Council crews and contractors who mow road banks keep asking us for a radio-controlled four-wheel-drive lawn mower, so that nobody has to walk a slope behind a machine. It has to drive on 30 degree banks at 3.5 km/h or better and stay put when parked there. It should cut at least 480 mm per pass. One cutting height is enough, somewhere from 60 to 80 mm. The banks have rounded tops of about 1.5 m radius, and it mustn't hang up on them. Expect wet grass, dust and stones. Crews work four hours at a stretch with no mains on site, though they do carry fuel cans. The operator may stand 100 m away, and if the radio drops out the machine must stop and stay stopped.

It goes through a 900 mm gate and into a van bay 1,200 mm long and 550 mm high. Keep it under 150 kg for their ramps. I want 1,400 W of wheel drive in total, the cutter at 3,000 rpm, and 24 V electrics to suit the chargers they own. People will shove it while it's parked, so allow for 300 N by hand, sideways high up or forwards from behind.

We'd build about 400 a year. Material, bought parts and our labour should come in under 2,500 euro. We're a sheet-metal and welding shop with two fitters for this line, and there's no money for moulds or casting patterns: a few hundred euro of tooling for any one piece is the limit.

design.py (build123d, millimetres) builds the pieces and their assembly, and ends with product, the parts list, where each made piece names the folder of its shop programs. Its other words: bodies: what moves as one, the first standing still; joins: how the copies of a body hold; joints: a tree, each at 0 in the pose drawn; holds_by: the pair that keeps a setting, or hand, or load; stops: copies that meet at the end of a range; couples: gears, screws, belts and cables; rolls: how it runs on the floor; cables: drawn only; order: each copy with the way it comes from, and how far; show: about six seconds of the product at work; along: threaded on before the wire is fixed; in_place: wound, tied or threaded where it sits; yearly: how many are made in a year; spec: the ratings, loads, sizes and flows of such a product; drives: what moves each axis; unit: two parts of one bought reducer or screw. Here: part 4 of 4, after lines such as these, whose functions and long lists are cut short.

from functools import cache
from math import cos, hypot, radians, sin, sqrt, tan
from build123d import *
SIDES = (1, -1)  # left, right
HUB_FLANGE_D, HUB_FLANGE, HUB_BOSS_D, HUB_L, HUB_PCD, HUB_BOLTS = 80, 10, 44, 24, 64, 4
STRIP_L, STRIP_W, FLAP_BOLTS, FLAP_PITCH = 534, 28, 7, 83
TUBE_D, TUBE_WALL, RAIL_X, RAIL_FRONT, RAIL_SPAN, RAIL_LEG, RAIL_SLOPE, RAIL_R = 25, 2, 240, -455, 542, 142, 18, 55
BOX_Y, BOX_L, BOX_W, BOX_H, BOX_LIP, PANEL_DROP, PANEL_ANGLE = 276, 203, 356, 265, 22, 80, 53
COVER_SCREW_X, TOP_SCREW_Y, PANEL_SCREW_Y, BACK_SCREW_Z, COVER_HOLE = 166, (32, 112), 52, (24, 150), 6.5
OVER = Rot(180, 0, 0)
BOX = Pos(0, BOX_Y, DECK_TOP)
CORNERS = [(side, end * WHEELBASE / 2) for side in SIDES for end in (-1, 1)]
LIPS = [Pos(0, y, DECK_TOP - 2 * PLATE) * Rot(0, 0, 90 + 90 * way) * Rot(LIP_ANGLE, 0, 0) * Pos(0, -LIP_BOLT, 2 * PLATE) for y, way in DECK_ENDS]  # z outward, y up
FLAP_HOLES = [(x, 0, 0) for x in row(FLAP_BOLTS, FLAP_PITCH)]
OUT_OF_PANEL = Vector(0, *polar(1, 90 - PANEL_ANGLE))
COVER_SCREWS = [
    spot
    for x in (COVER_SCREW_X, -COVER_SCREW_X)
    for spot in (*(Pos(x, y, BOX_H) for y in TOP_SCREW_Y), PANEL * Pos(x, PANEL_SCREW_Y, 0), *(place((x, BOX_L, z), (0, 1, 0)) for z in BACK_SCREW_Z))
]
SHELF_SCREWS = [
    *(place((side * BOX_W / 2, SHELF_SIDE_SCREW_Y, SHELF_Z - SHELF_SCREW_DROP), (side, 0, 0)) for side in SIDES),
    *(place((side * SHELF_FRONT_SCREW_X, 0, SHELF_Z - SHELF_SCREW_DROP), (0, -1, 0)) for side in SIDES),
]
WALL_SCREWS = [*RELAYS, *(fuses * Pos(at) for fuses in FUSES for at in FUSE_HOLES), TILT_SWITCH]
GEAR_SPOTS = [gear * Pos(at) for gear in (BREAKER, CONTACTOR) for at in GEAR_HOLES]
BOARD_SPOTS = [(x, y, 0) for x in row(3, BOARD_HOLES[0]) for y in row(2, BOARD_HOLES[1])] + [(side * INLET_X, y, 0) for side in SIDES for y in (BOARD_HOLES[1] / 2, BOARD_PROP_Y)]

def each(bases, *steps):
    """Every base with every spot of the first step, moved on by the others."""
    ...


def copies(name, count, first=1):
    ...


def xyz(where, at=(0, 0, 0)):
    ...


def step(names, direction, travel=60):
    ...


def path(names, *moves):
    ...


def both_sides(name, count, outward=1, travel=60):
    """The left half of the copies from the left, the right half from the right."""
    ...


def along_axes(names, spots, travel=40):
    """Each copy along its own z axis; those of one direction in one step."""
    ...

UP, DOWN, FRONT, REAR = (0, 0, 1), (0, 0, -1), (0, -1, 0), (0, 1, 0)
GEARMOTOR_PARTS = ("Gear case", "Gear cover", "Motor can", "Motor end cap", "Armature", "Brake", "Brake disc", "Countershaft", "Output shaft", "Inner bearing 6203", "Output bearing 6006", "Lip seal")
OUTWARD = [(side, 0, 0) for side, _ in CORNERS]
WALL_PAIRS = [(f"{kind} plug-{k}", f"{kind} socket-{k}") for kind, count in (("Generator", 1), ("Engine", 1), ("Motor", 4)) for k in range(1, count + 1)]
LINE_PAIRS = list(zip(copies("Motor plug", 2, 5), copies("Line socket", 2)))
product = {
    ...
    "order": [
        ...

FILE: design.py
        step(copies("Carrier bolt, thread lock", HUB_BOLTS), DOWN),
        {"group": "shelf", "steps": [
            {"put": ["Shelf-1"]},
            *along_axes(copies("Shelf clinch nut", 8), each([BOX], SHELF_SCREWS + GEAR_SPOTS, OVER), 20),
            step(copies("Standoff", len(BOARD_SPOTS)), DOWN),
            step("Controller board-1", UP),
            step(copies("Board screw", len(BOARD_SPOTS)), UP),
            step(["Circuit breaker-1", "Contactor-1"], UP),
            step(copies("Switchgear screw", 4), UP),
        ]},
        {"group": "box", "steps": [
            {"put": ["Box body-1"]},
            *along_axes(copies("Box clinch nut", 17), each([BOX], COVER_SCREWS + WALL_SCREWS, OVER), 10),
            step(copies("Small clinch nut", 2), FRONT),
            step(copies("Fan clinch nut", 4), REAR),
            step(["Antenna-1", *(socket for _, socket in WALL_PAIRS)], FRONT),
            step("Antenna nut-1", REAR),
            step(["Starter relay-1", "Ignition relay-1", "Fuse block-1", "Charge fuse block-1", "Radio receiver-1", "Tilt switch-1"], REAR, 50),
            step(copies("Switchgear screw", len(WALL_SCREWS), 5) + copies("Receiver screw", 2), REAR),
            step("Fan-1", FRONT),
            step(copies("Fan screw", 4), FRONT),
            step("@shelf", DOWN, 220),
            *along_axes(copies("Shelf screw", 4), SHELF_SCREWS),
            step(copies("Filter grille", 2), FRONT),
        ]},
        step("Battery tray-1", UP),
        step("@box", UP, 300),
        step(copies("Box washer", 4), UP),
        step(copies("Box bolt", 4), UP),
        path(copies("Battery", 2), (0, 0, 20), (0, 200, 0)),
        step(copies("Tie bolt sleeve", 2), UP, 300),
        {"group": "clamp", "steps": [{"put": ["Battery clamp-1"]}, step(copies("Battery pad", 2), DOWN)]},
        step("@clamp", UP, 200),
        step(copies("Tie bolt", 2), UP, 200),
        {"group": "panel", "steps": [
            {"put": ["Panel cover-1"]},
            step(copies("Small clinch nut", 2, 3), DOWN),
            step("Charging socket-1", UP),
            step(copies("Socket screw", 2), UP),
            step("Master switch-1", -OUT_OF_PANEL),
            step(copies("Switch screw", 2), OUT_OF_PANEL),
            step(copies("Switch nut", 2), -OUT_OF_PANEL),
            step("Switch cap-1", OUT_OF_PANEL),
            *(step([f"{body}-1", f"{body} {cap}-1"], OUT_OF_PANEL) for body, cap in (("Start button", "cap"), ("Stop button", "cap"), ("Pilot lamp", "lens"))),
            step(copies("Button nut", 3), -OUT_OF_PANEL),
            step(["Battery meter-1", "Meter window-1"], OUT_OF_PANEL),
        ]},
        step("@panel", UP, 300),
        *along_axes(copies("Cover screw", 10), COVER_SCREWS),
        *along_axes(copies("Flap", 2), LIPS),
        *along_axes(copies("Flap strip", 2), LIPS),
        *along_axes(copies("Flap bolt", 2 * FLAP_BOLTS), each(LIPS, FLAP_HOLES)),
        {"group": "guard", "steps": [
            {"put": ["Cross tube-1"]},
            *both_sides("Guard rail", 2),
            step(copies("Guard foot", 4), DOWN),
        ]},
        step("@guard", UP, 350),
        *(path(copies("Guard bolt", 4, 4 * k + 1), (0, 0, 70), (side * 200, 0, 0)) for k, side in enumerate(SIDES)),
        *(path([f"{part}-{k}" for part in GEARMOTOR_PARTS] + copies("Armature bearing 6000", 2, 2 * k - 1) + copies("Countershaft bearing 6000", 2, 2 * k - 1), (side * 40, 0, 0), (0, 0, 12), (side * 120, 0, 0)) for k, (side, _) in enumerate(CORNERS, 1)),
        *both_sides("Gearmotor bolt, thread lock", 16),
        *(path([socket], (0, -60, 0), (side * 400, 0, 0)) for (_, socket), side in zip(LINE_PAIRS, SIDES)),
        *(path([plug for plug, _ in (WALL_PAIRS + LINE_PAIRS)[k::2]], (0, -60, 0), (side * 400, 0, 0)) for k, side in enumerate(SIDES)),
        {"group": "hood", "steps": [
            {"put": ["Hood-1"]},
            *both_sides("Slot edging", 2),
            step("Rating plate-1", (-1, 0, 0)),
            step(["Throttle housing-1", "Throttle lever-1"], (1, 0, 0)),
            step("Throttle bolt-1", (1, 0, 0)),
            step("Throttle nut-1", (-1, 0, 0)),
        ]},
        step("@hood", UP, 300),
        *(path(copies("Hood bolt", 2, 2 * k + 1), (0, 0, 70), (side * 200, 0, 0)) for k, side in enumerate(SIDES)),
        *both_sides("Wheel hub", 4),
        *both_sides("Hub washer", 4),
        *both_sides("Centre bolt, thread lock", 4),
        *(step([f"Rim-{k}", f"Tyre-{k}", f"Inner tube-{k}"], out, 120) for k, out in enumerate(OUTWARD, 1)),
        *both_sides("Wheel bolt, thread lock", 4 * HUB_BOLTS),
    ],
    "show": [
        {"move": {"throttle": 45, "cutter": 360}, "seconds": 1},
        {"move": {"roll": 700, "cutter": 2520}, "seconds": 3, "steady": True},
        {"move": {"roll": 0, "cutter": 3960, "throttle": 0}, "seconds": 2, "steady": True},
    ],
    "spec": {
        "size": [802, 1070, 500], "grams": 130000,
        "volts": 24, "watts": 1400,  # the four wheel motors
        "use": "vehicle, outdoor", "rpm": 3000,
        "loads": [  # shoved by hand against its brakes
            {"on": "Guard rail-1", "newtons": 300, "way": [-1, 0, 0], "at": [RAIL_X, 30, 464]},
            {"on": "Panel cover-1", "newtons": 300, "way": FRONT, "at": xyz(BOX, (COVER_SCREW_X, BOX_L, BACK_SCREW_Z[1]))},
        ],
    },
}
